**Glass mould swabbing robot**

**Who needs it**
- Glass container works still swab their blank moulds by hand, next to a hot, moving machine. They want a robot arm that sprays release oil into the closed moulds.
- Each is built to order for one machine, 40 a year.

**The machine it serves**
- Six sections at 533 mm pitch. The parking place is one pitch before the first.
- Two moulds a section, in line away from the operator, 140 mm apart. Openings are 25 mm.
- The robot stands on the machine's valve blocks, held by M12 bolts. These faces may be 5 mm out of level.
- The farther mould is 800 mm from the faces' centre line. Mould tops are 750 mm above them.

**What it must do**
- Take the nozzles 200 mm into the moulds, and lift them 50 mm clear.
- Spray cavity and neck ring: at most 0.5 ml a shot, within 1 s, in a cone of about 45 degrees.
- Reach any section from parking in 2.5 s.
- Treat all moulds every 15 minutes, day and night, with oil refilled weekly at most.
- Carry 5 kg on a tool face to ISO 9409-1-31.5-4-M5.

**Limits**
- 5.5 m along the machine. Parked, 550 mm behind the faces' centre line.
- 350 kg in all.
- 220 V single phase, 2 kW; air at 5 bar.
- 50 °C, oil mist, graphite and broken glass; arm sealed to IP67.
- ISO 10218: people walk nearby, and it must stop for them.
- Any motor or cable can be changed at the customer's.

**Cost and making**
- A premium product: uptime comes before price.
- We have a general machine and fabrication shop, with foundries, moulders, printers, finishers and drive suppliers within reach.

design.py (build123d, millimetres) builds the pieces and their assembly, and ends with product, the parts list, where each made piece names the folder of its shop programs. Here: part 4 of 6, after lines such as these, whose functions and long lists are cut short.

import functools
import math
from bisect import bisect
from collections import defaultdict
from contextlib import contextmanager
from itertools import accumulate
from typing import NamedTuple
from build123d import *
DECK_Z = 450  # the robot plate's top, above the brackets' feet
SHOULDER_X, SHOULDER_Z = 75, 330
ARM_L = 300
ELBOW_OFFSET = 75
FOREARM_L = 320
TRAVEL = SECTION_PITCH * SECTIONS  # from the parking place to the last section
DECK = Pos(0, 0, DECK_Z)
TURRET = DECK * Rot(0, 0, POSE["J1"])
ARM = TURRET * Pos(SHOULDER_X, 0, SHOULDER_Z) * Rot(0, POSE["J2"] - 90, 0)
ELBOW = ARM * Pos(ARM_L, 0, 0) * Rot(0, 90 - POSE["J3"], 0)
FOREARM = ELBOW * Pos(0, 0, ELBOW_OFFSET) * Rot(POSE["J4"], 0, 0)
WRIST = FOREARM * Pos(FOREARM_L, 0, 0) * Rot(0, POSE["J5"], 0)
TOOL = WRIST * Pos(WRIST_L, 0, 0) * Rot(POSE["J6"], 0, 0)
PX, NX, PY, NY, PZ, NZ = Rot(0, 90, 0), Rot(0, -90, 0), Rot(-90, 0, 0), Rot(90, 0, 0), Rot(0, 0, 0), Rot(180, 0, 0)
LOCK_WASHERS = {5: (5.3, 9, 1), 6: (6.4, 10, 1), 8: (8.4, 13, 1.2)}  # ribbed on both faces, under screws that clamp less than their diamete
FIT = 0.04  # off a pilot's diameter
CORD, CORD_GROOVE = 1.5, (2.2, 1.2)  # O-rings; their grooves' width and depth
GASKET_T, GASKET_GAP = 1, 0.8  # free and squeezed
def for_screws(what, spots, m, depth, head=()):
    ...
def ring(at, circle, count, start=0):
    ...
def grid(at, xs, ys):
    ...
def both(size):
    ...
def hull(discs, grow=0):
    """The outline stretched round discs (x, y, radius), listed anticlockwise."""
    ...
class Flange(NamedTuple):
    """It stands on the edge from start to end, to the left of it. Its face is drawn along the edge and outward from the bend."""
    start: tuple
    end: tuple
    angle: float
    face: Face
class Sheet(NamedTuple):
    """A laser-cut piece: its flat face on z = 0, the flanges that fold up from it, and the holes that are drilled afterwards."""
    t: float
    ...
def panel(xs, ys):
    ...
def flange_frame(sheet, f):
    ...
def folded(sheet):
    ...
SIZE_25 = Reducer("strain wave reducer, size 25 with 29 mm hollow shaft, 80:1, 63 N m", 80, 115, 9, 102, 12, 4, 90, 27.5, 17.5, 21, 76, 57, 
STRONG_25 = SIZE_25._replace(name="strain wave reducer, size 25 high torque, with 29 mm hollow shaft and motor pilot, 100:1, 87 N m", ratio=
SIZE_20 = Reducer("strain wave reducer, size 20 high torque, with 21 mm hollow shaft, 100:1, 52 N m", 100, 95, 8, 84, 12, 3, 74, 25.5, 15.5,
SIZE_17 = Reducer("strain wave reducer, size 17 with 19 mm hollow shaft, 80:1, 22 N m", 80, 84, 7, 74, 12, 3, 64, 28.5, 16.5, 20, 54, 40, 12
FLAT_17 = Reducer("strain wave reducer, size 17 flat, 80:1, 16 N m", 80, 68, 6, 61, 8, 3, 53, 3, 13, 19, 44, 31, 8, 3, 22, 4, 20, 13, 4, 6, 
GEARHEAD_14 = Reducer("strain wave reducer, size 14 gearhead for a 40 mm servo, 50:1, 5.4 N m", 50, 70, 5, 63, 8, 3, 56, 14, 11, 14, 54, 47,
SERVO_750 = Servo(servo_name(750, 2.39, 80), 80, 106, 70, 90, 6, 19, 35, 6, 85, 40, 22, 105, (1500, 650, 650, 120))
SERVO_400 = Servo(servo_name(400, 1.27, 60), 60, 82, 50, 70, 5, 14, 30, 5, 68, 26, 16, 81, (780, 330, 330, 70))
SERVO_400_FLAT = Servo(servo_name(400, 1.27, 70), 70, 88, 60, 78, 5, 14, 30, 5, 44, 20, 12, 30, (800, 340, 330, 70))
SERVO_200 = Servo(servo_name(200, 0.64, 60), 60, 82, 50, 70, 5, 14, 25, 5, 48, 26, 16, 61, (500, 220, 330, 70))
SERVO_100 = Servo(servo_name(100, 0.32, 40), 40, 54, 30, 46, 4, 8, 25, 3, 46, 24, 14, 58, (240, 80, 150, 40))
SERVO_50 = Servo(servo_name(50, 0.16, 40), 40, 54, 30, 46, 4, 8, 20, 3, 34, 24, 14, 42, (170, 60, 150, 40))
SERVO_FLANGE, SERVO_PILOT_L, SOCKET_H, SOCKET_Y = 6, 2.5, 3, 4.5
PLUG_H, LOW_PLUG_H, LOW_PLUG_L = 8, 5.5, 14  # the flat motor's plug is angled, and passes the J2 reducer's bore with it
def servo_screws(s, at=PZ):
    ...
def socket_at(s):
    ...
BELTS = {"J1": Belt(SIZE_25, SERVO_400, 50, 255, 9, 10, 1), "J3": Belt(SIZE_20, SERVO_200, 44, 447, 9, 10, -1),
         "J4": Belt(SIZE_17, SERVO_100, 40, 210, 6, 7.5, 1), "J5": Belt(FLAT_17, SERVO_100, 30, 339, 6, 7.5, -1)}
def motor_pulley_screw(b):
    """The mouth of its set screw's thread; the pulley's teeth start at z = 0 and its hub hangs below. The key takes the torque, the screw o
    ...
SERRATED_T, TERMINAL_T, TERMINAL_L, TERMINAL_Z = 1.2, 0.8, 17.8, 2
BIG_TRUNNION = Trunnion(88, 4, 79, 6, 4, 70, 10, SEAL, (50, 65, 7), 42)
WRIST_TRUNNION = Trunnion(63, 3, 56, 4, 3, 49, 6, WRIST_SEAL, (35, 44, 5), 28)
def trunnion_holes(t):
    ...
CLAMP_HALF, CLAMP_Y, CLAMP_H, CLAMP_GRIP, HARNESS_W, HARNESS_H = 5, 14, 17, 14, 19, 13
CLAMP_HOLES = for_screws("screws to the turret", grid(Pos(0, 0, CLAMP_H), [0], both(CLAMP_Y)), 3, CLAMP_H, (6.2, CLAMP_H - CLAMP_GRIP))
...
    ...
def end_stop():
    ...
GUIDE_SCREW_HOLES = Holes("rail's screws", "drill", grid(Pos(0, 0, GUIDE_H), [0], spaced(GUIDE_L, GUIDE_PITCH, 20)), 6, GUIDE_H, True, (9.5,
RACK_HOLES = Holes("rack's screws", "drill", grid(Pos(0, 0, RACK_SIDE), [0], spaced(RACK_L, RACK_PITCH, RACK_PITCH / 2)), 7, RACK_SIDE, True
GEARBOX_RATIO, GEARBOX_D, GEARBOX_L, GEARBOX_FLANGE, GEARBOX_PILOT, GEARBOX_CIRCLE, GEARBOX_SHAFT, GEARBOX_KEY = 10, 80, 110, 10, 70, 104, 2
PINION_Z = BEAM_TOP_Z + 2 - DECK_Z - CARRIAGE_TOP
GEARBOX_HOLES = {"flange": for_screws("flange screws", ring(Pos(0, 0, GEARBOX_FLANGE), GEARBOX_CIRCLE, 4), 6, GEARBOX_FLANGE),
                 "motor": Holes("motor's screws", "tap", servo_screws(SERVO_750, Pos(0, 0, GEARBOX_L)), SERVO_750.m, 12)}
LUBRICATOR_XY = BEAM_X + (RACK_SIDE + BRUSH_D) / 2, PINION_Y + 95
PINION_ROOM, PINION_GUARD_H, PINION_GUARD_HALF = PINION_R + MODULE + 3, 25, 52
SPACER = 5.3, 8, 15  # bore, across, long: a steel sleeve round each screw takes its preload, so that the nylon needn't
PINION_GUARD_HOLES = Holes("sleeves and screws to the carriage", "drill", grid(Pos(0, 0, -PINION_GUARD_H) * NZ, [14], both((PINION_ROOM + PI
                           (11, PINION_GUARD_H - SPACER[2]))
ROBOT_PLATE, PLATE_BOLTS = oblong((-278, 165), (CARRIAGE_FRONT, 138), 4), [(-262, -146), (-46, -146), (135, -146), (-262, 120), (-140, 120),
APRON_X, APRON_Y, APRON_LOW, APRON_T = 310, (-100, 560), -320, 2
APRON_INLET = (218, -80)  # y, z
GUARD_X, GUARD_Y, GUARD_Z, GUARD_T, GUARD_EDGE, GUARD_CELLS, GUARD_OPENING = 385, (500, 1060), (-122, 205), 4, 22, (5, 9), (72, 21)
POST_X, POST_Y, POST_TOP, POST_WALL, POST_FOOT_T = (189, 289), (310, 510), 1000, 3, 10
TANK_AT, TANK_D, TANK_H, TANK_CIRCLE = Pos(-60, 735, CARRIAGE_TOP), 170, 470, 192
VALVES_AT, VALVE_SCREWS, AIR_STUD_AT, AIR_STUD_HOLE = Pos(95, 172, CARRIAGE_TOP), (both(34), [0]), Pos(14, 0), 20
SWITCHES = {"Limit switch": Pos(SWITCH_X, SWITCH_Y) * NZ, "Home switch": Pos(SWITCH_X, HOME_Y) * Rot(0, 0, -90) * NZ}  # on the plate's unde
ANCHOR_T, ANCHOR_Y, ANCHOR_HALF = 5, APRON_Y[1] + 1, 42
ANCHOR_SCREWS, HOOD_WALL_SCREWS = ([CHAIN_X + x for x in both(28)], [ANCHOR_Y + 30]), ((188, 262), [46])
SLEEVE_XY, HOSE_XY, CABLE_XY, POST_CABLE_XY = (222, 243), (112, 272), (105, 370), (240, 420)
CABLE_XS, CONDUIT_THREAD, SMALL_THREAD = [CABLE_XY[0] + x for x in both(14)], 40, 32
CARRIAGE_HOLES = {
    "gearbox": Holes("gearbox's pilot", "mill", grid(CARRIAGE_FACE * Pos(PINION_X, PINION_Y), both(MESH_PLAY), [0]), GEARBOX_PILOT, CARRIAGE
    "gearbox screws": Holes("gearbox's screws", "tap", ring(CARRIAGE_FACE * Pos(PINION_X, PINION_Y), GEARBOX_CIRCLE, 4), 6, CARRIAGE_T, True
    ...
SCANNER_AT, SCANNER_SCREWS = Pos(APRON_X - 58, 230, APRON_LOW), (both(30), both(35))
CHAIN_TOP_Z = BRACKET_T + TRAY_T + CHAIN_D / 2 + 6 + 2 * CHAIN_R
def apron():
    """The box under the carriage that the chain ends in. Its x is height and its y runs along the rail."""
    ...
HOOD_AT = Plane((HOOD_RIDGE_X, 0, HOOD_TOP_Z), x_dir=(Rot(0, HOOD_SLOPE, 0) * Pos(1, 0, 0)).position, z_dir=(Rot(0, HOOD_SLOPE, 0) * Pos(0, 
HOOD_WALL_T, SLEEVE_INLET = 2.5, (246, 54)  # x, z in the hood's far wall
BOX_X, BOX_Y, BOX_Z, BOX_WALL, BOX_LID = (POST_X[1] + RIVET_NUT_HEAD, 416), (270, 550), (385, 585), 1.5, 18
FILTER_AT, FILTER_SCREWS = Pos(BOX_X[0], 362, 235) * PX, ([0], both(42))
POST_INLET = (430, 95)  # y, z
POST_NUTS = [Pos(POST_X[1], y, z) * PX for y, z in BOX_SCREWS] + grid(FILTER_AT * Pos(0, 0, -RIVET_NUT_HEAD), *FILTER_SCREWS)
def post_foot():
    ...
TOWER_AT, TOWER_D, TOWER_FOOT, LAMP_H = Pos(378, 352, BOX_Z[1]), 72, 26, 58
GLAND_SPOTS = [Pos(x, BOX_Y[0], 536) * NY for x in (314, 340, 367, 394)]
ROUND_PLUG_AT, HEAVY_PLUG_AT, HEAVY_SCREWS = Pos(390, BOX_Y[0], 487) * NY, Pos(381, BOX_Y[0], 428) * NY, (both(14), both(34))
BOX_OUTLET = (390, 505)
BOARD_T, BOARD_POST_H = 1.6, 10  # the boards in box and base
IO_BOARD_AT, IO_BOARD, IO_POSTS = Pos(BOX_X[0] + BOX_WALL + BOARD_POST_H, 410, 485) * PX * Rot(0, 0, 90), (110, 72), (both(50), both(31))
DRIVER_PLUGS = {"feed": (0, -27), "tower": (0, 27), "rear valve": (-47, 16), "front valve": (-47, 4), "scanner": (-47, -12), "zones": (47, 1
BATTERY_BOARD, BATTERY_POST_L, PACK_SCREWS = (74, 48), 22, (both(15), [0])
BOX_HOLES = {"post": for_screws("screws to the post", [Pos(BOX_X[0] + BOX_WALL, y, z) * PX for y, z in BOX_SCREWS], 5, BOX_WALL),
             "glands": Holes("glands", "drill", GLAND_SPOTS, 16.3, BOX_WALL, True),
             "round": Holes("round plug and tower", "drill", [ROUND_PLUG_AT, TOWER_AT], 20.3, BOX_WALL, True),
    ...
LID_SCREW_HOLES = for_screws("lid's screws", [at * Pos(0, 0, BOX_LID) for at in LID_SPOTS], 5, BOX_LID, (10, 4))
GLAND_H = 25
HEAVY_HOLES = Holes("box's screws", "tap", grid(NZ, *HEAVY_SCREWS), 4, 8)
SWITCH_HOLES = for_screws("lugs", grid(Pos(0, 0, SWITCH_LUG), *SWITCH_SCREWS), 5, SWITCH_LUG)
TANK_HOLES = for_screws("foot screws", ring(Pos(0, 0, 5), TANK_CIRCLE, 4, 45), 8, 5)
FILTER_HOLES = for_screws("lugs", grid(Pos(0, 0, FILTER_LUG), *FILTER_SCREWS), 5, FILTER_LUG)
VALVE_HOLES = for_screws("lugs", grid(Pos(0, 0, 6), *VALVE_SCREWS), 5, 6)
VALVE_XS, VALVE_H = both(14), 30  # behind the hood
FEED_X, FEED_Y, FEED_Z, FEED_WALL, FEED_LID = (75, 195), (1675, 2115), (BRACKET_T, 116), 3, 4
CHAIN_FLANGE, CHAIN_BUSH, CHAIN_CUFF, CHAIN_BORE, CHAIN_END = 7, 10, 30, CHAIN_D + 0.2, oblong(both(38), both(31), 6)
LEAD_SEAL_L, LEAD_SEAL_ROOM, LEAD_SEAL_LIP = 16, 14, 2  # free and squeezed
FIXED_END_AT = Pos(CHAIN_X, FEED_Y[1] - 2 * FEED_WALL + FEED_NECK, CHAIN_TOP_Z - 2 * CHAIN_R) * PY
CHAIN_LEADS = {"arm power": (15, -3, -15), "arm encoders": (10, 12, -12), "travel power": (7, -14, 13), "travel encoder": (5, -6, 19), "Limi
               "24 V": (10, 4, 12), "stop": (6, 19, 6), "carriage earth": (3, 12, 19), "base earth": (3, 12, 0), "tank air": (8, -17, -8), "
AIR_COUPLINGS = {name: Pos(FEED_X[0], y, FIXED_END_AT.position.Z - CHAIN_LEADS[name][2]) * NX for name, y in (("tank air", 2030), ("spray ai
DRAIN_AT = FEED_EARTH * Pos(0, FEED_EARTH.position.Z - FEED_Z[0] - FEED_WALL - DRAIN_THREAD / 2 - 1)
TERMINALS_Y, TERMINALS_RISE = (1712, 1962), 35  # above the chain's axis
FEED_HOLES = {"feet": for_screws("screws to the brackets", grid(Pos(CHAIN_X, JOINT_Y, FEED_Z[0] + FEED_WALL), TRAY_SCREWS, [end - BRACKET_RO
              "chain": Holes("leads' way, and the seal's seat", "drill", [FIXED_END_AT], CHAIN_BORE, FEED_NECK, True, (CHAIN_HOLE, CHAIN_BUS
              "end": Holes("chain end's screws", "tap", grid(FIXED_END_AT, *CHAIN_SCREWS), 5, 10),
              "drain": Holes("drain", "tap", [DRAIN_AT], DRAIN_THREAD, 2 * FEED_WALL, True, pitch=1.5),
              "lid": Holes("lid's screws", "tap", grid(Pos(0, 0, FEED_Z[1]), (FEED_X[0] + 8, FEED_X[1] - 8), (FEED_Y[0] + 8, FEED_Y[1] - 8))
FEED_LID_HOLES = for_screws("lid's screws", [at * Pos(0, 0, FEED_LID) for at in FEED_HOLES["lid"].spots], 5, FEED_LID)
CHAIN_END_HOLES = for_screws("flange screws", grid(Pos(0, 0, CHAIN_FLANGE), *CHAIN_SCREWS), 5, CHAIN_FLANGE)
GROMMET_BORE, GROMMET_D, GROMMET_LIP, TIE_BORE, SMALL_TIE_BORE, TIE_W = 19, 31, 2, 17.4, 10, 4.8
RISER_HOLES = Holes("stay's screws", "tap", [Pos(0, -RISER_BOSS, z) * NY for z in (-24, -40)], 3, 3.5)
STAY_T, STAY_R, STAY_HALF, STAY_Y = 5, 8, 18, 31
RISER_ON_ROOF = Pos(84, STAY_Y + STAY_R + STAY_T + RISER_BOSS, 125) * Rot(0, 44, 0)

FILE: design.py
def valve_stay():  # behind the wrist
    """It stands on the forearm and carries the swivel fitting."""
    holes = {"foot": for_screws("screws to the forearm", grid(Pos(0, 0, STAY_T), *STAY_SCREWS), 4, STAY_T),
             "fitting": for_screws("swivel fitting's screws", [RISER_ON_ROOF * at * NZ for at in RISER_HOLES.spots], 3, STAY_T)}
    x, _, z = holes["fitting"].spots[0].position
    with BuildSketch() as leg:
        add([panel((0, 2 * STAY_HALF), (0, 18)), hull([(STAY_HALF, 18, 16), (x + STAY_HALF, z - STAY_R - STAY_T, 7)])])
    return Sheet(STAY_T, panel(both(STAY_HALF), (-2, STAY_Y)), (Flange((-STAY_HALF, STAY_Y), (STAY_HALF, STAY_Y), 90, leg.sketch.face()),), STAY_R, holes)


def make_valve_stay():
    return folded(valve_stay())


class Conduit(NamedTuple):
    """A corrugated hose along a curve, with a threaded fitting at each end."""
    points: list
    ends: tuple  # its heading at the first and at the last point
    d: float
    pitch: float
    rib: float
    thread: float
    studs: tuple


CUFF_L = 14
SLEEVE = Conduit([(SLEEVE_INLET[0], HOOD_HALF + CUFF_L, SLEEVE_INLET[1]), (265, 133, 67), (301, 152, 124), (313, 144, 200), (304, 132, 292), (281, 135, 366), (242, 178, 405), (210, 228, 370), (204, 244, 296), (216, 243, 190), (*SLEEVE_XY, CARRIAGE_TOP + CUFF_L)],
                 ((0, 1, 0), (0, 0, -1)), 48, 11, 2, CONDUIT_THREAD, (10, CARRIAGE_T + 8))
TANK_HOSE = Conduit([(*HOSE_XY, CARRIAGE_TOP + CUFF_L), (120, 274, 130), (124, 278, 222), (102, 284, 312), (60, 306, 392), (8, 380, 480), (-36, 510, 560), (-56, 650, 574), (TANK_AT.position.X, TANK_AT.position.Y, CARRIAGE_TOP + TANK_H + CUFF_L)],
                    ((0, 0, 1), (0, 0, -1)), 54, 18, 5, CONDUIT_THREAD, (CARRIAGE_T + 8, 12))
BOX_CONDUIT = Conduit([(*BOX_OUTLET, BOX_Z[0] - CUFF_L), (398, 500, 290), (408, 474, 205), (392, 440, 132), (POST_X[1] + CUFF_L, *POST_INLET)], ((0, 0, -1), (-1, 0, 0)), 40, 10, 2, SMALL_THREAD, (10, 10))


def conduit_curve(c):
    run = [0, *accumulate(map(math.dist, c.points, c.points[1:]))]
    return Edge.make_spline([Vector(p) for p in c.points], [Vector(t) for t in c.ends], parameters=run, scale=False)


def conduit_planes(c, count):
    """Across it, evenly spaced and without twist."""
    curve, across, planes = conduit_curve(c), Vector(1, 0, 0), []
    for k in range(count + 1):
        way = curve.tangent_at(k / count)
        across = (across - way * across.dot(way)).normalized()
        planes.append(Plane(curve.position_at(k / count), x_dir=across, z_dir=way))
    return planes


def make_conduit(c):
    planes = conduit_planes(c, 2 * round(conduit_curve(c).length / c.pitch))
    bore, cuff = c.thread / 2 - 3, c.d / 2 + 1

    def fitting(plane, way, stud):
        return [(plane.offset(way * z), r) for z, r in ((0, cuff), (CUFF_L, cuff), (CUFF_L, c.thread / 2), (CUFF_L + stud, c.thread / 2), (CUFF_L + stud, bore))]

    ribs = [(p, c.d / 2 - c.rib * (1 - k % 2)) for k, p in enumerate(planes)]
    rings = ribs + fitting(planes[-1], 1, c.studs[1]) + [(p, bore) for p in planes[::-2]] + fitting(planes[0], -1, c.studs[0])[::-1]
    circles = [Edge.make_circle(r, p) for p, r in rings]
    return Solid(Shell([Face.make_surface_from_curves(a, b) for a, b in zip(circles, circles[1:] + circles[:1])])).fix()


# ---------------------------------------------------------------- where each copy lies, what it moves with, and the order of assembly
PLACES, BODIES, SCREWS, JOINS, ORDER = defaultdict(list), defaultdict(list), {}, [], []
BENCHES = [ORDER]


def xyz(at):
    return [round(c, 3) for c in at.position]


def heading(at):
    return [round(c, 6) for c in Plane(at).z_dir]


class Link(NamedTuple):
    """A body, and the frame in which its pieces are placed."""
    body: str
    frame: Location

    def has(self, piece, *spots):
        first = len(PLACES[piece])
        PLACES[piece] += [self.frame * at for at in spots or [PZ]]
        copies = [f"{piece}-{k + 1}" for k in range(first, len(PLACES[piece]))]
        BODIES[self.body] += copies
        return copies

    def put(self, copies, way, travel=40):
        BENCHES[-1].append({"put": copies, "from": heading(self.frame * way), "travel": travel} if BENCHES[-1] else {"put": copies})
        return copies

    def fit(self, piece, *spots, way=None, travel=40):
        """The copies come from where their own z points, unless another way is given."""
        return self.put(self.has(piece, *spots), way or spots[0], travel)

    def thread_in(self, piece, at=PZ, how="threaded"):
        # A belt is slipped over its pulleys while the motor is slid in, and a conduit is bent into place and screwed in by its fittings
        BENCHES[-1].append({"put": self.has(piece, at), "in_place": how})

    def screw(self, spots, m, length, grip=0, button=False, depth=2, lock_washer=False):
        # Cap screws are class 12.9. All but the earth screws are set in thread locker, which also seals those that reach a hollow; it isn't listed as a join
        name = f"{'Button screw' if button else 'Cap screw'} M{m}x{length}"
        SCREWS[name] = m, length, button
        if lock_washer:
            self.fit(f"Lock washer M{m}", *[at * Pos(0, 0, grip) for at in spots], travel=10)
            grip += LOCK_WASHERS[m][2]
        self.fit(name, *[at * Pos(0, 0, grip) for at in spots], travel=length + depth)

    def led_in(self, *moves):
        """The last step's whole way, from its place outward."""
        step = BENCHES[-1][-1]
        BENCHES[-1][-1] = {"put": step["put"], "path": [xyz(Pos((self.frame * Pos(move)).position - self.frame.position)) for move in moves]}

    def screw_through(self, at, holes, m, length, **how):
        self.screw([at * spot for spot in holes.spots], m, length, -holes.head[1] if holes.head else 0, **how)

    def spinning(self, body):
        return Link(body, self.frame)


@contextmanager
def built_aside(name, link, way, travel):
    BENCHES.append([])
    yield
    ORDER.append({"group": name, "steps": BENCHES.pop()})
    link.put([f"@{name}"], way, travel)


rail, carriage, turret, upper_arm = Link("rail", PZ), Link("carriage", DECK), Link("turret", TURRET), Link("upper arm", ARM)
elbow, forearm, wrist, tool = Link("elbow", ELBOW), Link("forearm", FOREARM), Link("wrist", WRIST), Link("tool", TOOL)
SERVOS = {"Travel": SERVO_750, "J1": SERVO_400, "J2": SERVO_400_FLAT, "J3": SERVO_200, "J4": SERVO_100, "J5": SERVO_100, "J6": SERVO_50}
REDUCERS = {"J1": SIZE_25, "J2": STRONG_25, "J3": SIZE_20, "J4": SIZE_17, "J5": FLAT_17, "J6": GEARHEAD_14}
MOTOR_OF = {joint: f"{joint} motor" for joint in SERVOS} | dict.fromkeys(("J4", "J5"), "Forearm motor")
MOTOR_PARTS, REDUCER_PARTS = {}, {}  # by joint: stator and rotor; input and output
SOCKETS, ROTORS = {}, {}  # each motor's case with its link; each fast shaft's link and axis


def fit_plug(joint):
    link, at = SOCKETS[joint]
    link.fit(f"{MOTOR_OF[joint]} plug", at, way=at * PX, travel=20)


def fit_servo(joint, link, at, way, length, case=PZ, shaft=None):
    s = SERVOS[joint]
    parts = [copy for part in ("stator", "brake", "encoder") for copy in link.has(f"{MOTOR_OF[joint]} {part}", at * case)]
    rotor = link.spinning(f"{joint} rotor").has(f"{MOTOR_OF[joint]} rotor", shaft or at)
    link.put(parts + rotor, way, s.shaft_l + 15)
    MOTOR_PARTS[joint] = parts[:1] + rotor
    link.screw(servo_screws(s, at * Pos(0, 0, -SERVO_FLANGE) * NZ), s.m, length)
    SOCKETS[joint], ROTORS[f"{joint} rotor"] = (link, at * case), (link, at)
    if joint != "J6":  # that one is plugged through the wrist's bearing seat
        fit_plug(joint)


def fit_reducer(joint, link, at, driven, output_at, way, travel):
    # Its flange and its output, and each trunnion, are bedded on flange sealant, which isn't listed as a join
    body = f"{joint} input" if joint in BELTS else f"{joint} rotor"
    name = f"{joint} reducer"
    REDUCER_PARTS[joint] = link.spinning(body).has(f"{name} input", at) + driven.has(f"{name} output", output_at)
    link.put(link.has(f"{name} housing", at) + REDUCER_PARTS[joint], way, travel)
    ROTORS[body] = link, at


def screw_reducer(joint, link, at, length, from_behind=False):
    r = REDUCERS[joint]
    link.screw(ring(at * (NZ if from_behind else Pos(0, 0, r.flange)), r.circle, r.count), r.m, length)


def fit_pulley(joint, link, belt_at):
    shaft = link.spinning(f"{joint} input")
    shaft.fit(f"{joint} pulley", belt_at, travel=60)
    shaft.screw_through(belt_at, pulley_holes(BELTS[joint])["screws"], 3, 8)


def fit_belt_motor(joint, link, motor_at, pulley_at, travel):
    b, t, rotor = BELTS[joint], MOTOR_PLATES[joint][2], link.spinning(f"{joint} rotor")
    with built_aside(f"{joint} motor", link, motor_at * NZ if b.way > 0 else motor_at, travel):
        link.fit(f"{joint} motor plate", motor_at)
        shaft_at = pulley_at * Pos(0, 0, b.face - b.servo.shaft_l)
        fit_servo(joint, link, motor_at, motor_at * NZ, SERVO_FLANGE + t, Rot(0, 0, 180 * (b.way > 0)), shaft_at)
        rotor.fit(f"{joint} motor pulley", pulley_at)
        rotor.fit("Set screw", pulley_at * motor_pulley_screw(b) * Pos(0, 0, -FIT / 2), travel=10)
    link.screw(plate_spots(joint, motor_at), 4, 12, t, depth=travel)


def fit_bearing(name, t, link, housing, y, pivot, pivot_x, pivot_z=0):
    """It is pressed in by its outer ring, and the lip seal after it."""
    seat = y + t.seal[2]
    outer = link.has(f"{name} bearing outer ring", Pos(0, seat, 0) * PY)
    link.put(outer + pivot.has(f"{name} bearing inner ring", Pos(pivot_x, seat, pivot_z) * PY), NY, 70)
    seal = link.fit("Lip seal" if t is BIG_TRUNNION else "Wrist lip seal", Pos(0, y, 0) * PY, way=NY, travel=60)  # its rubber case is 0.2 over, and drawn as fitted
    JOINS.extend([copy, housing, "press"] for copy in outer + seal)


def fit_dowels(name, link, holder, *spots, way=None):
    JOINS.extend([dowel, *holder, "press"] for dowel in link.fit(name, *spots, way=way))  # m6 in H7, a light drive fit


def fit_trunnion(name, link, t, at, length):
    link.fit(f"{name} trunnion", at, travel=50)
    link.screw_through(at, trunnion_holes(t)["screws"], t.m, length)


def fit_clinch_nuts(sheet, at, holes, m):
    nuts = carriage.fit(f"Clinch nut M{m}", *[at * spot * Pos(0, 0, -holes.depth) * NZ for spot in holes.spots], travel=5)
    JOINS.extend([nut, *sheet, "press"] for nut in nuts)


def fit_earth(link, at):
    link.fit("Serrated washer", at, travel=10)
    link.fit("Ring terminal", at * Pos(0, 0, SERRATED_T), travel=10)
    link.screw([at], 5, 8, SERRATED_T + TERMINAL_T)


def fit_bright_screws(spots):
    carriage.fit("Small washer", *spots, travel=12)
    carriage.fit("Bright screw", *[at * Pos(0, 0, SMALL_WASHER_T) for at in spots], travel=12)


def fit_cover(name, gasket_name, link, c, turn=PZ):
    way = turn * (PY if c.y > 0 else NY)
    link.fit(gasket_name, turn * Pos(0, c.y + math.copysign(GASKET_GAP / 2, c.y) + GASKET_T / 2, 0) * NY, way=way)
    link.fit(name, turn, way=way)
    link.screw_through(turn, cover_screws(c), c.m, 12)


SQUEEZED = Pos(0, 0, (GASKET_GAP - GASKET_T) / 2)
GEARBOX_AT = Pos(PINION_X, PINION_Y, CARRIAGE_TOP)
ANCHOR_AT = Pos(CHAIN_X, ANCHOR_Y, CHAIN_TOP_Z - DECK_Z) * Rot(0, 0, 180) * NY
MOVING_END_AT = ANCHOR_AT * Pos(0, 0, ANCHOR_T) * Rot(0, 0, 180)
BATTERY_BOARD_AT = BATTERY_AT * Pos(0, 0, GASKET_GAP + BATTERY_COVER_T - BATTERY_POST_L) * NZ
SOCKET_ATS = {c: CONNECTOR_AT * Pos(c.y, 0, GASKET_GAP + PLATE_T) for c in (POWER, SIGNAL)}
HEAD_ATS = [Pos(x, LANCE_Y, BAR_Z[0]) for x in LANCE_X]
EYE_AT = GUIDE_AT * flange_frame(hose_guide(), hose_guide().flanges[0]) * Pos(GUIDE_HALF, GUIDE_REACH - 2 * GUIDE_T, 0)
RISER_AT = ROOF_AT * RISER_ON_ROOF
LANCE_AT = Pos(0, 0, LANCE_PILOT_L)  # from its head
NOZZLE_AT = LANCE_AT * Pos(0, 0, -LANCE_L - NOZZLE_SEAL[2])
INSERT_AT = NOZZLE_AT * Pos(0, 0, SPIGOT_L)
TIP_VALVE_AT = INSERT_AT * Pos(0, 0, SWIRL_HEAD_L)
RAIL_EARTH, CARRIAGE_EARTH = Pos(BEAM_X, BEAM_YS[1], BEAM_LOW_Z) * BEAM_HOLES["earth"].spots[0], Pos(0, 0, CARRIAGE_LOW) * CARRIAGE_HOLES["earth"].spots[0]
LAMPS = {"Green lamp": "#18a048", "Amber lamp": "#f08018", "Red lamp": "#d01c1c", "Blue lamp": "#1858d0"}
WASHER_T, SMALL_WASHER_T, LOCATING_L, NUTS = 2, 1, 30, {16: (22, 5), 20: (26, 6), 32: (41, 7), 40: (50, 7)}


def build_brackets():
    for k, at in enumerate(Pos(BEAM_X, y + step + BRACKET_REACH, 0) * NY for y in BEAM_YS for step in BRACKET_YS):
        with built_aside(f"bracket {k + 1}", rail, PZ, 20):
            bracket = rail.fit("Rail bracket", at)
            gussets = rail.fit("Bracket gusset", *[at * Pos(x + GUSSET_T / 2, 0, 0) * NX for x in both(GUSSET_X)], way=at, travel=130)
            JOINS.extend([gusset, *bracket, "weld"] for gusset in gussets)
            rail.fit("Levelling screw", *[at * spot * Pos(0, 0, JACK_L - BRACKET_T) for spot in rail_bracket().holes["jacks"].spots], travel=JACK_L)


def fit_chain_end(link, at):
    link.fit("Chain end", at, travel=15)
    link.screw_through(at, CHAIN_END_HOLES, 5, 12)


def build_rail():
    beams, splice_at = [Pos(BEAM_X, y, BEAM_LOW_Z) for y in BEAM_YS], Pos(BEAM_X, JOINT_Y, BEAM_LOW_Z - SPLICE_T)
    for at in beams:
        rail.fit("Rail beam", at, travel=120)
        rail.screw([at * spot for spot in BEAM_HOLES["brackets"].spots], 6, 14, BRACKET_T)
        rail.led_in((0, 0, -20), (0, -BRACKET_LEG, 0), (-2 * BEAM_HALF, 0, 0))
    with built_aside("splice plate", rail, NZ, 30):
        fit_dowels("Splice dowel", rail, rail.fit("Splice plate", splice_at), *grid(splice_at, [0], both(SPLICE_DOWEL_Y)))
    rail.screw([splice_at * at * NZ for at in splice_plate().holes["screws"].spots], 6, 20, SPLICE_T)
    for x in both(GUIDE_X):
        at = Pos(BEAM_X + x, GUIDE_START, GUIDE_Z)
        rail.fit("Guide rail", at)
        rail.screw_through(at, GUIDE_SCREW_HOLES, 5, 16)
        rail.fit("Guide strip", at)
        for y in BLOCK_YS[::-1]:
            carriage.fit("Guide block", Pos(BEAM_X + x, y, GUIDE_Z - DECK_Z), way=NY, travel=y - BEAM_START + 50)
    rack_at = Pos(BEAM_X, RACK_START, GUIDE_Z)
    rail.fit("Rack", rack_at)
    rail.screw_through(rack_at, RACK_HOLES, 6, 25)
    for at in (Pos(BEAM_X, BEAM_START, BEAM_LOW_Z) * NY, Pos(BEAM_X, BEAM_START + 2 * BEAM_L, BEAM_LOW_Z) * Rot(0, 0, 180) * NY):
        rail.fit("End stop", at)
        rail.screw_through(at, end_stop().holes["screws"], 8, 30)
        rail.fit("Buffer", at * Pos(0, BUFFER_Z, 0) * NZ, way=at, travel=BUFFER_L + 20)
        rail.fit("Buffer nut", at * Pos(0, BUFFER_Z, 0) * NZ, travel=BUFFER_L + 2)
        rail.fit("Buffer nut", at * Pos(0, BUFFER_Z, STOP_T), travel=BUFFER_BODY)
    for at in (Pos(BEAM_X + BEAM_HALF, y, BEAM_LOW_Z + CAM_Z) * PX for y in CAM_YS):
        rail.fit("Switch cam", at)
        rail.screw(grid(at, [0], CAM_SCREWS), 5, 12, CAM_T, button=True)
    tray_at = Pos(CHAIN_X, 0, BRACKET_T)
    rail.fit("Chain tray", tray_at, travel=60)
    rail.screw(grid(tray_at, TRAY_SCREWS, TRAY_SCREW_YS), 6, 8, TRAY_T, button=True, lock_washer=True)
    with built_aside("feed box", rail, PZ, 70):
        box = rail.fit("Feed box", PZ)
        JOINS.append([*rail.fit("Lead seal", FIXED_END_AT * Pos(0, 0, -CHAIN_BUSH - LEAD_SEAL_ROOM)), *box, "press"])
        fit_chain_end(rail, FIXED_END_AT)
        rail.fit("Drain", DRAIN_AT, travel=10)
    rail.screw_through(PZ, FEED_HOLES["feet"], 6, 10, lock_washer=True)
    rail.fit("Feed box lid", PZ)
    rail.screw_through(PZ, FEED_LID_HOLES, 5, 14)
    fit_earth(rail, RAIL_EARTH)


def build_carriage():
    plate_at, pinion = Pos(0, 0, CARRIAGE_LOW), carriage.spinning("pinion")
    with built_aside("carriage plate", carriage, PZ, 60):
        carriage.fit("Carriage plate", plate_at)
        guard_at = plate_at * Pos(PINION_X, PINION_Y)
        feet = [guard_at * at * Pos(0, 0, -PINION_GUARD_H) for at in PINION_GUARD_HOLES.spots]
        carriage.fit("Pinion guard", guard_at, way=NZ)
        carriage.fit("Spacer sleeve", *feet)
        carriage.fit("Small washer", *[at * Pos(0, 0, SPACER[2]) for at in feet])
        carriage.screw(feet, 5, 25, SPACER[2] + SMALL_WASHER_T)
        for at in CARRIAGE_HOLES["glands"].spots:
            carriage.fit("Gland", plate_at * at)
        fit_earth(carriage, CARRIAGE_EARTH)
        for name, at in SWITCHES.items():
            carriage.fit(name, plate_at * at)
            carriage.screw_through(plate_at * at, SWITCH_HOLES, 5, 16)
        carriage.fit("Chain anchor", ANCHOR_AT, way=NZ)
        carriage.screw([plate_at * at for at in CARRIAGE_HOLES["anchor"].spots], 6, 16, ANCHOR_T)
        carriage.fit("Rack brush", plate_at * Pos(*LUBRICATOR_XY) * NZ)
    carriage.screw_through(plate_at, CARRIAGE_HOLES["blocks"], 5, 14)
    with built_aside("travel drive", carriage, PZ, 60):
        parts = carriage.has("Travel gearbox housing", GEARBOX_AT) + pinion.has("Travel gearbox output", GEARBOX_AT)
        carriage.put(parts + carriage.spinning("Travel rotor").has("Travel gearbox input", GEARBOX_AT), PZ)
        pinion.fit("Pinion", GEARBOX_AT * Pos(0, 0, PINION_Z), way=NZ)
        washer_at = GEARBOX_AT * Pos(0, 0, PINION_Z + PINION_RECESS) * NZ
        pinion.fit("Pinion washer", washer_at)
        pinion.screw([washer_at], 6, 16, WASHER_T, button=True, lock_washer=True)
    ROTORS["pinion"] = carriage, GEARBOX_AT
    carriage.screw_through(GEARBOX_AT, GEARBOX_HOLES["flange"], 6, 20)
    fit_servo("Travel", carriage, GEARBOX_AT * Pos(0, 0, GEARBOX_L) * NZ, PZ, 16)
    carriage.fit("Lubricator", Pos(*LUBRICATOR_XY, CARRIAGE_TOP))
    with built_aside("robot plate", carriage, PZ, 40):
        fit_dowels("Foot dowel", carriage, carriage.fit("Robot plate", Pos(0, 0, CARRIAGE_TOP)), *[Pos(x, y, (CARRIAGE_TOP - LOCATING_L) / 2) for x, y in FOOT_DOWELS])
    bolts = [Pos(x, y, 0) for x, y in PLATE_BOLTS]
    carriage.fit("Washer", *bolts)
    carriage.screw(bolts, 10, 25, WASHER_T)

def build_base():
    with built_aside("base", carriage, PZ, 40):
        carriage.fit("Base", PZ)
        fit_reducer("J1", carriage, J1_AT, turret, J1_AT, PZ, 60)
        screw_reducer("J1", carriage, J1_AT, 20)
        fit_pulley("J1", carriage, J1_BELT)
        fit_belt_motor("J1", carriage, J1_MOTOR, J1_PULLEY, 160)
        carriage.thread_in("J1 belt", J1_BELT, "wound")
        carriage.fit("Connector gasket", CONNECTOR_AT * SQUEEZED)
        with built_aside("connector plate", carriage, CONNECTOR_AT, 40):
            plate_at = CONNECTOR_AT * Pos(0, 0, GASKET_GAP)
            fit_clinch_nuts(carriage.fit("Connector plate", plate_at), plate_at, connector_plate().holes["hood"], 5)
            for name, c in (("Power socket", POWER), ("Base socket", SIGNAL)):
                carriage.fit(name, SOCKET_ATS[c])
                carriage.screw_through(SOCKET_ATS[c], c.holes, 3, 6)
        carriage.screw(grid(CONNECTOR_AT, *CONNECTOR_SCREWS), 4, 10, GASKET_GAP + PLATE_T)
        carriage.fit("Battery gasket", BATTERY_AT * SQUEEZED)
        with built_aside("battery", carriage, BATTERY_AT, 50):
            cover_at = BATTERY_AT * Pos(0, 0, GASKET_GAP)
            cover = carriage.fit("Battery cover", cover_at)
            posts = carriage.fit("Standoff", *[at * NZ for at in grid(cover_at * Pos(0, 0, BATTERY_COVER_T), *BATTERY_POSTS)], way=cover_at, travel=30)
            JOINS.extend([post, *cover, "press"] for post in posts)
            with built_aside("battery board", carriage, BATTERY_BOARD_AT, 30):
                carriage.fit("Battery pack", BATTERY_BOARD_AT)
                carriage.fit("Battery board", BATTERY_BOARD_AT)
                carriage.screw(grid(BATTERY_BOARD_AT, *PACK_SCREWS), 3, 6, BOARD_T)
            carriage.screw(grid(BATTERY_BOARD_AT, *BATTERY_POSTS), 3, 6, BOARD_T)
        carriage.screw(grid(BATTERY_AT, *BATTERY_SCREWS), 4, 10, GASKET_GAP + BATTERY_COVER_T, button=True)
    carriage.screw_through(PZ, BASE_HOLES["bolts"], 10, 25)  # on flange sealant, which isn't listed as a join
    fit_earth(carriage, BASE_EARTH)
    fit_bright_screws(BASE_HOLES["spare"].spots)
    turret.fit("J1 cable sleeve", Pos(0, 0, J1_OUT_Z), travel=80)
    turret.fit("Turret", PZ, travel=60)
    turret.screw(ring(Pos(0, 0, J1_OUT_Z), SIZE_25.out_circle, SIZE_25.out_count), 4, 14, TURRET_FLOOR)
    turret.fit("Lid gasket", LID_AT * SQUEEZED, travel=20)
    turret.fit("Turret lid", LID_AT * Pos(0, 0, GASKET_GAP), travel=20)
    turret.screw(TURRET_HOLES["lid"].spots, 3, 8, GASKET_GAP + LID_T, button=True)


def build_shoulder():
    with built_aside("upper arm", upper_arm, PX, 200):
        upper_arm.fit("Upper arm", PZ)
        with built_aside("J2 drive", upper_arm, PY, 160):
            fit_reducer("J2", upper_arm, J2_AT, turret, HUB_AT * Pos(0, 0, J2_SEAT_Y - HUB_SEAT_Y), PY, 40)
            coupling_at, adapter_at, rotor = J2_AT * Pos(0, 0, -SIZE_25.in_z), J2_AT * Pos(0, 0, -SIZE_25.depth - ADAPTER_L), upper_arm.spinning("J2 rotor")
            rotor.fit("J2 coupling", coupling_at, way=NY)
            rotor.screw_through(coupling_at, COUPLING_HOLES["input"], 3, 8)
            upper_arm.fit("J2 motor adapter", adapter_at, way=NY)
            upper_arm.screw_through(adapter_at, ADAPTER_HOLES["reducer"], 4, 16)
            fit_servo("J2", upper_arm, adapter_at, NY, 16)
            for at in COUPLING_HOLES["set"].spots:
                rotor.fit("Coupling set screw", coupling_at * at * Pos(0, 0, -FIT / 2))
        screw_reducer("J2", upper_arm, J2_AT, 20)
        fit_bearing("Arm", BIG_TRUNNION, upper_arm, "Upper arm-1", -BARREL_Y, turret, SHOULDER_X, SHOULDER_Z)
        fit_belt_motor("J3", upper_arm, J3_MOTOR, J3_PULLEY, 120)
    turret.fit("Shoulder hub", HUB_AT, travel=60)
    turret.screw_through(HUB_AT, HUB_HOLES["output"], 4, 40)
    turret.screw_through(HUB_AT, HUB_HOLES["cheek"], 5, 14)
    cap_at = HUB_AT * Pos(0, 0, HUB_FLANGE_T)
    turret.fit("Cap gasket", cap_at * SQUEEZED)
    turret.fit("Shoulder cap", cap_at * Pos(0, 0, GASKET_GAP))
    turret.screw(ring(cap_at, HUB_CIRCLE, 4), 4, 10, GASKET_GAP + CAP_T, button=True)
    fit_trunnion("Arm", turret, BIG_TRUNNION, J2_TRUNNION_AT, 12)


def build_elbow():
    upper_arm.put(elbow.has("Elbow"), PX, 160)
    fit_reducer("J3", upper_arm, J3_AT, elbow, Pos(0, J3_AT.position.Y, 0) * NY, PY, 60)
    screw_reducer("J3", upper_arm, J3_AT, 14, from_behind=True)
    elbow.screw(ring(Pos(0, J3_OUT_Y, 0) * NY, SIZE_20.out_circle, SIZE_20.out_count), 4, 14, J3_WALL)
    fit_bearing("Arm", BIG_TRUNNION, elbow, "Elbow-1", -ELBOW_Y, upper_arm, ARM_L)
    fit_trunnion("Arm", upper_arm, BIG_TRUNNION, J3_TRUNNION_AT, 12)
    fit_pulley("J3", upper_arm, J3_BELT)
    upper_arm.thread_in("J3 belt", J3_BELT, "wound")
    with built_aside("J4 reducer", elbow, PX, 60):
        fit_reducer("J4", elbow, J4_AT, forearm, Pos(ELBOW_FRONT_X, 0, 0) * PX, PX, 40)
        fit_pulley("J4", elbow, J4_BELT)
    screw_reducer("J4", elbow, J4_AT, 14)
    fit_belt_motor("J4", elbow, J4_MOTOR, J4_PULLEY, 120)
    elbow.thread_in("J4 belt", J4_BELT, "wound")


def build_forearm():
    shaft_at = Pos(J4_OUT_X, 0, 0) * PX
    forearm.fit("J4 cable sleeve", shaft_at, travel=80)
    forearm.fit("J4 shaft", shaft_at)
    forearm.screw_through(shaft_at, SHAFT_HOLES["output"], 3, 10)
    forearm.fit("Shaft seal", shaft_at * Pos(0, 0, SHAFT_GROOVE_Z + CORD_GROOVE[0] / 2))
    fit_dowels("Shaft dowel", forearm, forearm.fit("Forearm", PZ, way=PX, travel=70), Pos(J4_OUT_X + SHAFT_DOWEL_Z, SHAFT_BORE / 2 + 0.5, 0) * PY)
    for side in both(1):
        forearm.screw_through(PZ, FOREARM_HOLES[f"shaft screws {side}"], 5, 16)
    fit_belt_motor("J5", forearm, J5_MOTOR, J5_PULLEY, 110)
    forearm.put(wrist.has("Wrist"), PX, 110)
    fit_reducer("J5", forearm, J5_AT, wrist, Pos(0, J5_AT.position.Y, 0) * NY, PY, 40)
    screw_reducer("J5", forearm, J5_AT, 12, from_behind=True)
    wrist.screw(ring(Pos(0, J5_OUT_Y, 0) * NY, FLAT_17.out_circle, FLAT_17.out_count), 3, 10, J5_WALL)
    fit_pulley("J5", forearm, J5_BELT)
    forearm.thread_in("J5 belt", J5_BELT, "wound")
    with built_aside("J6 drive", wrist, PX, 110):
        fit_reducer("J6", wrist, J6_AT, tool, ON_FLANGE * Pos(0, 0, -FLANGE_T - GEARHEAD_14.out_z), PX, 40)
        fit_servo("J6", wrist, J6_AT * Pos(0, 0, -GEARHEAD_14.depth), NX, 12)
    screw_reducer("J6", wrist, J6_AT, 12)
    fit_plug("J6")
    fit_bearing("Wrist", WRIST_TRUNNION, wrist, "Wrist-1", -WRIST_Y, forearm, FOREARM_L)
    fit_trunnion("Wrist", forearm, WRIST_TRUNNION, J5_TRUNNION_AT, 8)
    with built_aside("tool flange", tool, PX, 40):
        fit_dowels("Dowel", tool, tool.fit("Tool flange", ON_FLANGE), ON_FLANGE * FLANGE_HOLES["dowel"].spots[0] * Pos(0, 0, -DOWEL_L / 2))
    tool.screw_through(ON_FLANGE, FLANGE_HOLES["output"], 3, 10)


LANES = {"J2": 2, "J3": -2, "J4": 1, "J5": 0, "J6": -1}  # each motor's place across the harness
PARTED = ("J4", "J5", "J6")


def fix_harness():
    turret.fit("Harness clamp", CLAMP_AT)
    turret.screw_through(CLAMP_AT, CLAMP_HOLES, 3, 20)
    for side in (1, -1):
        spots = [HOLDER_AT * inline_at(LANES[joint], side) for joint in PARTED]
        upper_arm.fit("Lead socket", *spots, way=HOLDER_AT)
        upper_arm.fit("Lead plug", *spots, travel=INLINE_NOSE_L + 3)
    upper_arm.fit("Connector holder", HOLDER_AT)
    upper_arm.screw_through(HOLDER_AT, HOLDER_HOLES, 3, 20)
    forearm.fit("P-clip", CLIP_AT)
    forearm.screw([CLIP_SEAT], 4, 10, 2 * CLIP_T + CLIP_GAP, button=True)


def close_arm():
    fit_cover("Cheek cover", "Cheek gasket", turret, CHEEK_COVER)
    fit_cover("Belt cover", "Arm gasket", upper_arm, BELT_COVER)
    fit_cover("Cable cover", "Arm gasket", upper_arm, CABLE_COVER)
    elbow.fit("Elbow gasket", BEHIND * Pos(0, 0, -ELBOW_BACK_X) * SQUEEZED, travel=20)
    elbow.fit("Elbow cover", PZ, way=NX)
    elbow.screw_through(PZ, ELBOW_COVER_SCREWS, 4, 12)
    for turn in (PZ, NZ):
        fit_cover("Forearm cover", "Forearm gasket", forearm, FOREARM_COVER, turn)
    elbow.screw(ELBOW_HOLES["spare"].spots, 5, 8, button=True)
    elbow.fit("Hose guide", GUIDE_AT)
    elbow.screw(ELBOW_HOLES["guide"].spots, 4, 8, GUIDE_T)
    elbow.fit("Hose grommet", EYE_AT * Pos(0, 0, GUIDE_T), travel=15)
    forearm.fit("Valve stay", ROOF_AT)
    forearm.screw(FOREARM_HOLES["stay"].spots, 4, 10, STAY_T)
    forearm.fit("Swivel fitting", RISER_AT, way=PY)
    forearm.screw([RISER_AT * at for at in RISER_HOLES.spots], 3, 8, STAY_T)


def build_tool():
    with built_aside("tool", tool, PX, 30):
        fit_dowels("Bar dowel", tool, tool.fit("Tool bar", PZ), *[at * Pos(0, 0, -BAR_DOWEL_DEPTH) for at in BAR_HOLES["dowels"].spots])
        tool.fit("Tool plate", PZ, way=NX)
        tool.screw_through(PZ, TOOL_PLATE_HOLES["bar"], 5, 20)
    tool.screw_through(PZ, TOOL_PLATE_HOLES["flange"], 5, 12, lock_washer=True)
    for at, where in zip(HEAD_ATS, ("rear", "front")):
        top, side = (at * HEAD_HOLES[port].spots[0] for port in ("top", "side"))
        with built_aside(f"{where} lance", tool, NY, 30):
            tool.fit("Lance head", at)
            with built_aside(f"{where} tube", tool, NZ, 40):
                tool.fit("Lance", at * LANCE_AT)
                tool.fit("Lance seal", at * LANCE_AT * Pos(0, 0, LANCE_GROOVE_Z + CORD_GROOVE[0] / 2))
            with built_aside(f"{where} nozzle", tool, NZ, 40):
                tool.fit("Nozzle", at * NOZZLE_AT)
                tool.fit("Nozzle seal", at * NOZZLE_AT)
                tool.fit("Swirl insert", at * INSERT_AT)
                tool.fit("Tip valve", at * TIP_VALVE_AT, travel=10)
            if where == "rear":
                tool.fit("Elbow fitting", top)
                tool.fit("Nozzle seal", side)
                tool.fit("Screw plug", side * Pos(0, 0, NOZZLE_SEAL[2]))
            else:
                tool.fit("Bleeder", top)
                tool.fit("Straight fitting", side)
    tool.screw_through(PZ, BAR_HOLES["heads"], 5, 14)


def fit_nuts(thread, spots, wall):
    carriage.fit(f"Lock nut M{thread}", *[at * Pos(0, 0, -wall) * NZ for at in spots], travel=12)


def build_box():
    with built_aside("post", carriage, PZ, 40):
        foot = carriage.fit("Post foot", Pos(0, 0, CARRIAGE_TOP))
        post = carriage.fit("Post", PZ)
    carriage.screw_through(Pos(0, 0, CARRIAGE_TOP), post_foot().holes["bolts"], 8, 20)
    JOINS.extend([[*post, *foot, "weld"], [*carriage.fit("Post cap", PZ), *post, "press"]])
    JOINS.extend([nut, *post, "crimp"] for nut in carriage.fit("Rivet nut", *POST_NUTS))
    carriage.fit("Filter head", FILTER_AT)
    carriage.screw_through(FILTER_AT, FILTER_HOLES, 5, 16)
    carriage.fit("Filter bowl", FILTER_AT)
    carriage.fit("Junction box", PZ, way=PX)
    carriage.screw_through(PZ, BOX_HOLES["post"], 5, 12)
    carriage.fit("Driver board", IO_BOARD_AT, travel=130)
    carriage.screw(BOX_HOLES["board"].spots, 3, 6, BOARD_T)
    carriage.fit("Tower foot", TOWER_AT)
    fit_nuts(20, [TOWER_AT], BOX_WALL)
    for k, name in enumerate([*LAMPS, "Amber lamp", "Tower cap"]):
        carriage.fit(name, TOWER_AT * Pos(0, 0, TOWER_FOOT + k * LAMP_H))
    spare, *_ = carriage.fit("Gland", *GLAND_SPOTS)
    fit_nuts(16, GLAND_SPOTS, BOX_WALL)
    JOINS.append([*carriage.fit("Blanking pin", GLAND_SPOTS[0] * Pos(0, 0, GLAND_H)), spare, "press"])  # the gland's nut squeezes its seal onto the pin
    carriage.fit("Round plug", ROUND_PLUG_AT)
    fit_nuts(20, [ROUND_PLUG_AT], BOX_WALL)
    carriage.fit("Heavy plug", HEAVY_PLUG_AT)
    carriage.screw([HEAVY_PLUG_AT * at for at in HEAVY_HOLES.spots], 4, 8, BOX_WALL)
    carriage.led_in((0, 30, 0), (70, 0, 0))
    carriage.thread_in("Box conduit")
    fit_nuts(SMALL_THREAD, BOX_HOLES["conduit"].spots, BOX_WALL)
    carriage.fit("Box lid", PZ, way=PX)
    carriage.screw_through(PZ, LID_SCREW_HOLES, 5, 25)


def equip_carriage():
    carriage.fit("Oil tank", TANK_AT)
    carriage.screw_through(TANK_AT, TANK_HOLES, 8, 20, lock_washer=True)
    carriage.put(carriage.has("Valve block", VALVES_AT) + carriage.has("Valve coil", *grid(VALVES_AT * Pos(0, 8, VALVE_H), VALVE_XS, [0])), PZ)
    carriage.screw_through(VALVES_AT, VALVE_HOLES, 5, 16)
    wall_at = Pos(0, HOOD_HALF, 0) * NY
    carriage.fit("Hood wall", wall_at, way=PX, travel=220)
    carriage.screw(grid(Pos(0, 0, CARRIAGE_TOP), *HOOD_WALL_SCREWS), 6, 14, HOOD_WALL_T, lock_washer=True)
    carriage.thread_in("Silver sleeve")
    carriage.thread_in("Tank conduit")
    fit_nuts(CONDUIT_THREAD, [Pos(*xy, CARRIAGE_TOP) for xy in (SLEEVE_XY, HOSE_XY)], CARRIAGE_T)
    fit_nuts(CONDUIT_THREAD, [Pos(SLEEVE_INLET[0], HOOD_HALF, SLEEVE_INLET[1]) * PY], HOOD_WALL_T)
    carriage.fit("Power plug", SOCKET_ATS[POWER], travel=20)
    carriage.fit("Base plug", SOCKET_ATS[SIGNAL], travel=20)
    carriage.fit("Hood", HOOD_AT, way=PX, travel=220)
    fit_bright_screws(grid(Pos(0, 0, HOOD_TOP_Z), *HOOD_SCREWS))
    with built_aside("apron", carriage, PX, 220):
        apron_at = Pos(APRON_X, 0, 0) * NX
        fit_clinch_nuts(carriage.fit("Apron", apron_at), apron_at, apron().holes["screws"], 4)
        carriage.fit("Cable grommet", Pos(APRON_X, *APRON_INLET) * PX, travel=15)
        carriage.put(carriage.has("Scanner", SCANNER_AT) + carriage.has("Scanner window", SCANNER_AT), NZ)
        carriage.screw(grid(SCANNER_AT, *SCANNER_SCREWS), 5, 10, APRON_T, lock_washer=True)
    carriage.screw_through(Pos(0, 0, CARRIAGE_LOW), CARRIAGE_HOLES["apron"], 4, 14)
    fit_chain_end(carriage, MOVING_END_AT)
    carriage.thread_in("Cable tie", Pos(APRON_X - APRON_T - GROMMET_LIP, *APRON_INLET) * NX, "tied")  # it takes a pull on the leads, behind their grommet
    carriage.fit("Guard", Pos(GUARD_X + GUARD_T, 0, 0) * NX, way=PX)
    carriage.screw([Pos(0, 0, CARRIAGE_LOW) * at for at in CARRIAGE_HOLES["guard"].spots], 6, 16, GUARD_T, button=True, lock_washer=True)


# The spray hoses' way up from behind the hood, and where the scanner's leads hang from the box
HOSE_GAP, HOSE_RISE = 8.4, [(216, 126, 150), (240, 112, 202), (260, 100, 262), (273, 92, 340), (262, 100, 430), (238, 130, 474)]
LEADS_TIES = (360, 211, 474), (352, 206, 340)


def tie_bundles():
    for before, at, after in (HOSE_RISE[:3], HOSE_RISE[3:]):
        way = (Vector(at) - Vector(before)).normalized() + (Vector(after) - Vector(at)).normalized()
        carriage.thread_in("Cable tie", Plane(at, z_dir=way).location, "tied")
    for at, lean in zip(LEADS_TIES, (16, -7)):
        carriage.thread_in("Small cable tie", Pos(*at) * Rot(0, lean, 0), "tied")


for stage in (build_brackets, build_rail, build_carriage, build_base, build_shoulder, build_elbow, build_forearm, fix_harness, close_arm, build_tool, equip_carriage, build_box, tie_bundles):
    stage()


# ---------------------------------------------------------------- cables and hoses; a route is a list of (link, point, direction)
POWER_D, ENCODER_D, EARTH_D, LANE, BEND = 4.5, 3.5, 3, 4.7, 3.4


def points(link, *spots):
    return [(link, (link.frame * Pos(*spot)).position) for spot in spots]


def runs(corners, d, bend=BEND):
    """Straight from corner to corner, and round each at so many diameters."""
    ways = [(b - a).normalized() for (_, a), (_, b) in zip(corners, corners[1:])]
    route = [(*corners[0], ways[0])]
    for (link, at), a, b in zip(corners[1:], ways, ways[1:]):
        half, r = math.radians(a.get_angle(b)) / 2, bend * d
        lead = r * math.tan(half)
        middle = [(link, at + (b - a).normalized() * (r / math.cos(half) - r), (a + b).normalized())] if half > 0.4 else []
        route += [(link, at - a * lead, a), *middle, (link, at + b * lead, b)] if half > 0.02 else [(link, at, a)]
    return route + [(*corners[-1], ways[-1])]


def hanging(spots):
    """An easy curve; the first and the last spot only say which way it starts and ends."""
    ways = [(b - a).normalized() for (_, a), (_, b) in zip(spots, spots[1:])]
    between = [b if b.dot(c) > 0.9999 else a if a.dot(z) > 0.9999 else (a + b).normalized() for z, a, b, c in zip(ways, ways[1:], ways[2:], ways[3:])]
    return [(*spot, way) for spot, way in zip(spots[1:-1], [ways[0], *between, ways[-1]])]


def inside(conduit, shift=(0, 0), count=24):
    return [(carriage, (DECK * p.location * Pos(*shift)).position, p.z_dir) for p in conduit_planes(conduit, count)]


def cable(d, finish, *routes):
    return {"d": d, "finish": finish, "through": [[link.body, [round(c, 2) for c in at], [round(c, 4) for c in way]] for route in routes for link, at, way in route]}


# The arm's leads are torsion cables for 360 degrees a metre, and lie loose in a bundle. Ahead of each pitch joint it is clamped, and then runs free through a slack loop.
# The loops are drawn on the link that clamps them. Each is laid without twist at the angle given here, and takes part of the turn by winding up
# J2, at 5 degrees: 390 mm or more from the clamp to the plugs, for 60 degrees in a round and 135 at the far limit.
# J3, at 30: 470 mm or more from the holder to the plugs, for 97 degrees each way. J5, at 0: 340 mm or more from the clip to the J6 plug, for 120 each way.
ROW, BARREL_TILT = LANE * math.sin(math.pi / 3), -16
ROUND_BUNDLE = {0: ((0, 1), (0, -1)), 1: ((0.5, 0), (1, -1)), 2: ((1, 1), (1.5, 0))}  # ten leads in rows of three, four and three; by lane: encoder's and power's place and row
# The roll joints have slack too. J1, at -90: a loop in the front of the base, and 480 mm or more from the sockets to the clamp, for 170 degrees each way.
# J4, at 0: the leads of J5 and J6 hang in a loop under its motor, and have 820 mm or more from the holder to plug or clip, for its 190 each way together with J3's turn.
BASE_LOOP_X = -55
ELBOW_LOOP_X, ELBOW_LOOP_Y, ELBOW_LOOP_Z, ELBOW_LOOP_BEND, FOREARM_TURN_X = -35, (-31, 37), -41, 18, 132


def stations(link, *spots):
    """A route through places whose z is its direction."""
    return [(link, plane.origin, plane.z_dir) for plane in (Plane(link.frame * at) for at in spots)]


def spiral(link, loop):
    inner = -loop.bend * math.sqrt(2)
    turns = ((inner - loop.bend + loop.r, loop.r, range(-90, 180, 45)), (inner, loop.bend, range(180, 315, 45)))
    level = [Pos(x, 0) * Rot(0, 0, angle) * Pos(r, 0) * PY for x, r, angles in turns for angle in angles]
    dive = [Rot(0, 0, 45) * Pos(-loop.bend, 0, -loop.bend) * Rot(0, angle, 0) * Pos(0, 0, loop.bend) * PX for angle in (0, 45, 90)]
    return stations(link, *[loop.at * at for at in level + dive])


def bundled(route, first, last, lane, layer):
    """One lead of a bundle that follows the route. The lanes run along first at its start and along last at its end, and the twist between is spread evenly."""
    ways, lanes, lead = [way for *_, way in route], [first], []
    for a, b in zip(ways, ways[1:]):
        lanes.append(lanes[-1] - (a + b) * (lanes[-1].dot(b) / (1 + a.dot(b))))
    run = [0, *accumulate((b - a).length for (_, a, _), (_, b, _) in zip(route, route[1:]))]
    twist = math.atan2(lanes[-1].cross(last).dot(ways[-1]), lanes[-1].dot(last)) / run[-1]
    for (link, at, way), across, s in zip(route, lanes, run):
        shift = across * lane + across.cross(way) * layer
        shift = shift * math.cos(twist * s) + way.cross(shift) * math.sin(twist * s)
        lead.append((link, at + shift, (way + way.cross(shift) * twist).normalized()))
    return lead


def onward(route, reach, corners):
    """Straight on from a route's end, and then round the corners."""
    link, at, way = route[-1]
    return route + runs([(link, at), (link, at + way * reach), *corners], POWER_D)[1:]


def way_of(link, at):
    return Plane(link.frame * at).z_dir


def at_motor(joint, side, *spots):
    """Places by a motor's socket: toward the motor's back, and up from the socket."""
    link, at = SOCKETS[joint]
    return points(link, *[(at * socket_at(SERVOS[joint]) * Pos(back, side * SOCKET_Y, up)).position for back, up in spots])


def into_socket(joint, side, *reaches):
    return at_motor(joint, side, *[(0, up) for up in (*reaches, PLUG_H - 1)])

@functools.cache
def trunks():
    """The bundle's middle from the J1 sleeve to the clamp, from there into the barrel, from the holder into the elbow, and round the loop there to the J4 sleeve."""
    clamp = CLAMP_AT * Pos(0, 0, HARNESS_H / 2)
    corner = (clamp * Pos((HARNESS_Z - clamp.position.Z) / math.sin(math.radians(CHEEK_SLANT)), 0)).position
    j2, j3 = stations(turret, clamp * PX) + spiral(turret, J2_LOOP), stations(upper_arm, J3_LOOP.at * Pos(-45, -J3_LOOP.r) * PX) + spiral(upper_arm, J3_LOOP)
    near, far = ELBOW_LOOP_Y
    slack = [(LANE / 2, y, z) for y, z in ((-ELBOW_Y, 0), (near, 0), (near, ELBOW_LOOP_Z), (far, ELBOW_LOOP_Z), (far, ELBOW_OFFSET))]
    slack += [(x, y, ELBOW_OFFSET) for x, y in ((ELBOW_LOOP_X, far), (ELBOW_LOOP_X, 0), (J4_LUG_X, 0))]
    return (runs(on_deck((0, 0, 130)) + points(turret, (0, 0, HARNESS_Z), corner, clamp.position), J2_LOOP.bend, 1),
            j2 + runs(points(upper_arm, (0, -BARREL_Y, 0), (0, -66, 0), (105, -37, 0)), J2_LOOP.bend - 1, 1)[1:-1],
            j3 + runs(points(elbow, (0, -ELBOW_Y, 0), (0, near, 0), (-18, -33, ELBOW_OFFSET)), J3_LOOP.bend, 1)[1:-1],
            runs(points(elbow, *slack), ELBOW_LOOP_BEND, 1)[1:])


def main_lead(joint, side):
    """From the back of a socket in the base to a motor or an in-line plug. side 1: encoder; -1: power and brake."""
    x, y, z = BASE_BACK_X + GASKET_GAP + PLATE_T - SOCKET_BACK, side * SIGNAL.y, CONNECTOR_AT.position.Z
    if joint == "J1":
        return runs(on_deck((x, y + side * 6, z - 6), (-14, y + side * 6, 50)) + into_socket(joint, side, 34), POWER_D)
    lane, clamp = LANES[joint], way_of(turret, CLAMP_AT * PY)
    u, (place, row) = lane * LANE, ROUND_BUNDLE[abs(lane)][side < 0]
    spot = math.copysign(place * LANE, lane), row * ROW
    lead = runs(on_deck((x, y, z - u), *[(BASE_LOOP_X, across, z - u) for across in (y, -side * LANE / 2)], *[(u, -side * LANE / 2, up) for up in (z - u, 105)]), POWER_D)
    lead += bundled(trunks()[0], Vector(1, 0, 0), clamp, *spot)[:-1] + bundled(trunks()[1], clamp, way_of(upper_arm, Rot(BARREL_TILT, 0, 0)), *spot)
    if joint == "J2":
        return onward(lead, 27, at_motor(joint, side, (LOW_PLUG_L + 4, LOW_PLUG_H / 2), (LOW_PLUG_L - 1, LOW_PLUG_H / 2)))
    if joint == "J3":
        return onward(lead, 68, into_socket(joint, side, 27 + 4 * side))
    return onward(lead, 86 + 3 * row, points(upper_arm, *[(HOLDER_AT * inline_at(lane, side) * Pos(0, 0, INLINE_PLUG_L + up)).position for up in (17 - 2 * side, -1)]))


def wrist_lead(joint, side):
    """From an in-line socket to its motor."""
    lane, fine = LANES[joint], side * (CLIP_D - (ENCODER_D if side > 0 else POWER_D)) / 2
    lead = stations(upper_arm, HOLDER_AT * inline_at(lane, side) * Pos(0, 0, 1 - INLINE_SOCKET_L) * NZ)
    lead += bundled(trunks()[2], way_of(upper_arm, PZ), way_of(elbow, NX), lane * LANE, side * LANE / 2)
    if joint == "J4":
        return onward(lead, 62 - 3 * side, into_socket(joint, -side, 27 - 3 * side))
    across, up = (lane + 0.5) * LANE, side * LANE / 2
    lead = lead[:-3] + bundled(trunks()[3], way_of(elbow, NX), way_of(elbow, PY), across, up)  # they turn down where the J4 leads turn up
    corners = points(forearm, (FOREARM_TURN_X, across, -up))
    if joint == "J5":
        return lead + runs([lead[-1][:2], *corners, *into_socket(joint, -side, 18)], POWER_D)[1:]
    clip, (_, case) = CLIP_AT * Pos(0, 0, CLIP_T + CLIP_D / 2) * PY * Rot(0, 0, 135), SOCKETS[joint]
    loop = stations(forearm, clip * Pos(0, 0, CLIP_W / 2)) + spiral(forearm, J5_LOOP) + stations(wrist, case * socket_at(SERVOS[joint]) * Pos(0, 0, PLUG_H - 1) * NZ)
    corners += points(forearm, *[(clip * Pos(0, -fine, z)).position for z in (-18, 0)])
    return lead + runs([lead[-1][:2], *corners], POWER_D)[1:] + bundled(loop, way_of(forearm, clip * PX), way_of(wrist, NX), 0, fine)


def on_board(at, xy, *heights):
    return points(carriage, *[(at * Pos(*xy, BOARD_T + z)).position for z in heights])


def from_driver(name, reach):
    return on_board(IO_BOARD_AT, DRIVER_PLUGS[name], 1, reach)


def on_deck(*spots):
    return points(carriage, *spots)


# The chain has 2350 mm between its cuffs. With either shock absorber home, 60 mm or more of each run are still straight.
CHAIN_SPARE = 60
CHAIN_BEND_Y = MOVING_END_AT.position.Y + CHAIN_CUFF + CHAIN_SPARE + (TRAVEL + OVERRUN + BUFFER_STROKE) / 2


def round_chain(x=0, out=0):
    bend = Pos(CHAIN_X + x, CHAIN_BEND_Y, CHAIN_TOP_Z - DECK_Z - CHAIN_R)
    return stations(carriage, *[bend * Rot(-angle, 0, 0) * Pos(0, 0, CHAIN_R + out) * PY for angle in range(0, 181, 45)])


def chained(name, finish, corners, *before):
    """A lead that goes from its corners under the carriage through the chain and the feed box's seal, to a terminal or an air coupling."""
    d, x, out = CHAIN_LEADS[name]
    mouth = on_deck(*[(CHAIN_X + x, APRON_Y[1] - y, CHAIN_TOP_Z - DECK_Z + out) for y in (50, 5)])
    u, v, w = (FIXED_END_AT * Pos(x, out)).position
    if name in AIR_COUPLINGS:
        end = AIR_COUPLINGS[name].position
        in_box = (u, end.Y, w), (end.X + FEED_WALL, end.Y, w)
    else:
        in_box = (u, v - 50, w), *[(u, TERMINALS_Y[1] + y, w + TERMINALS_RISE) for y in (25, 0)]
    return cable(d, finish, *before, runs(corners + mouth, d), round_chain(x, out), runs(points(rail, (u, v, w), *in_box), d))


def lane_z(name):
    return CHAIN_TOP_Z - DECK_Z + CHAIN_LEADS[name][2]


def down_sleeve(name, finish, shift, in_hood, *via):
    """From under the hood through the silver sleeve and the carriage."""
    through = inside(SLEEVE, shift)
    u, v, _ = through[-1][1]
    return chained(name, finish, on_deck((u, v, -30), *[(*xy, lane_z(name)) for xy in ((u, v), *via)]), in_hood, through)


def arm_cable(name, c, shift, turn, *via):
    """From a plug on the base. The power cable, 37 cores of 0.5 mm2, first swings out under the hood to keep its bends at three diameters."""
    plug, inlet = (SOCKET_ATS[c] * Pos(0, 0, c.length)).position, (SLEEVE_INLET[0] + shift[0], SLEEVE_INLET[1] - shift[1])
    corners = on_deck(plug, *[(plug.X + 12, plug.Y, plug.Z)] * (c is POWER), (inlet[0], turn, inlet[1]), (inlet[0], HOOD_HALF + CUFF_L - 2, inlet[1]))
    return down_sleeve(name, "black rubber", shift, runs(corners, c.cable, 3.1), *via)
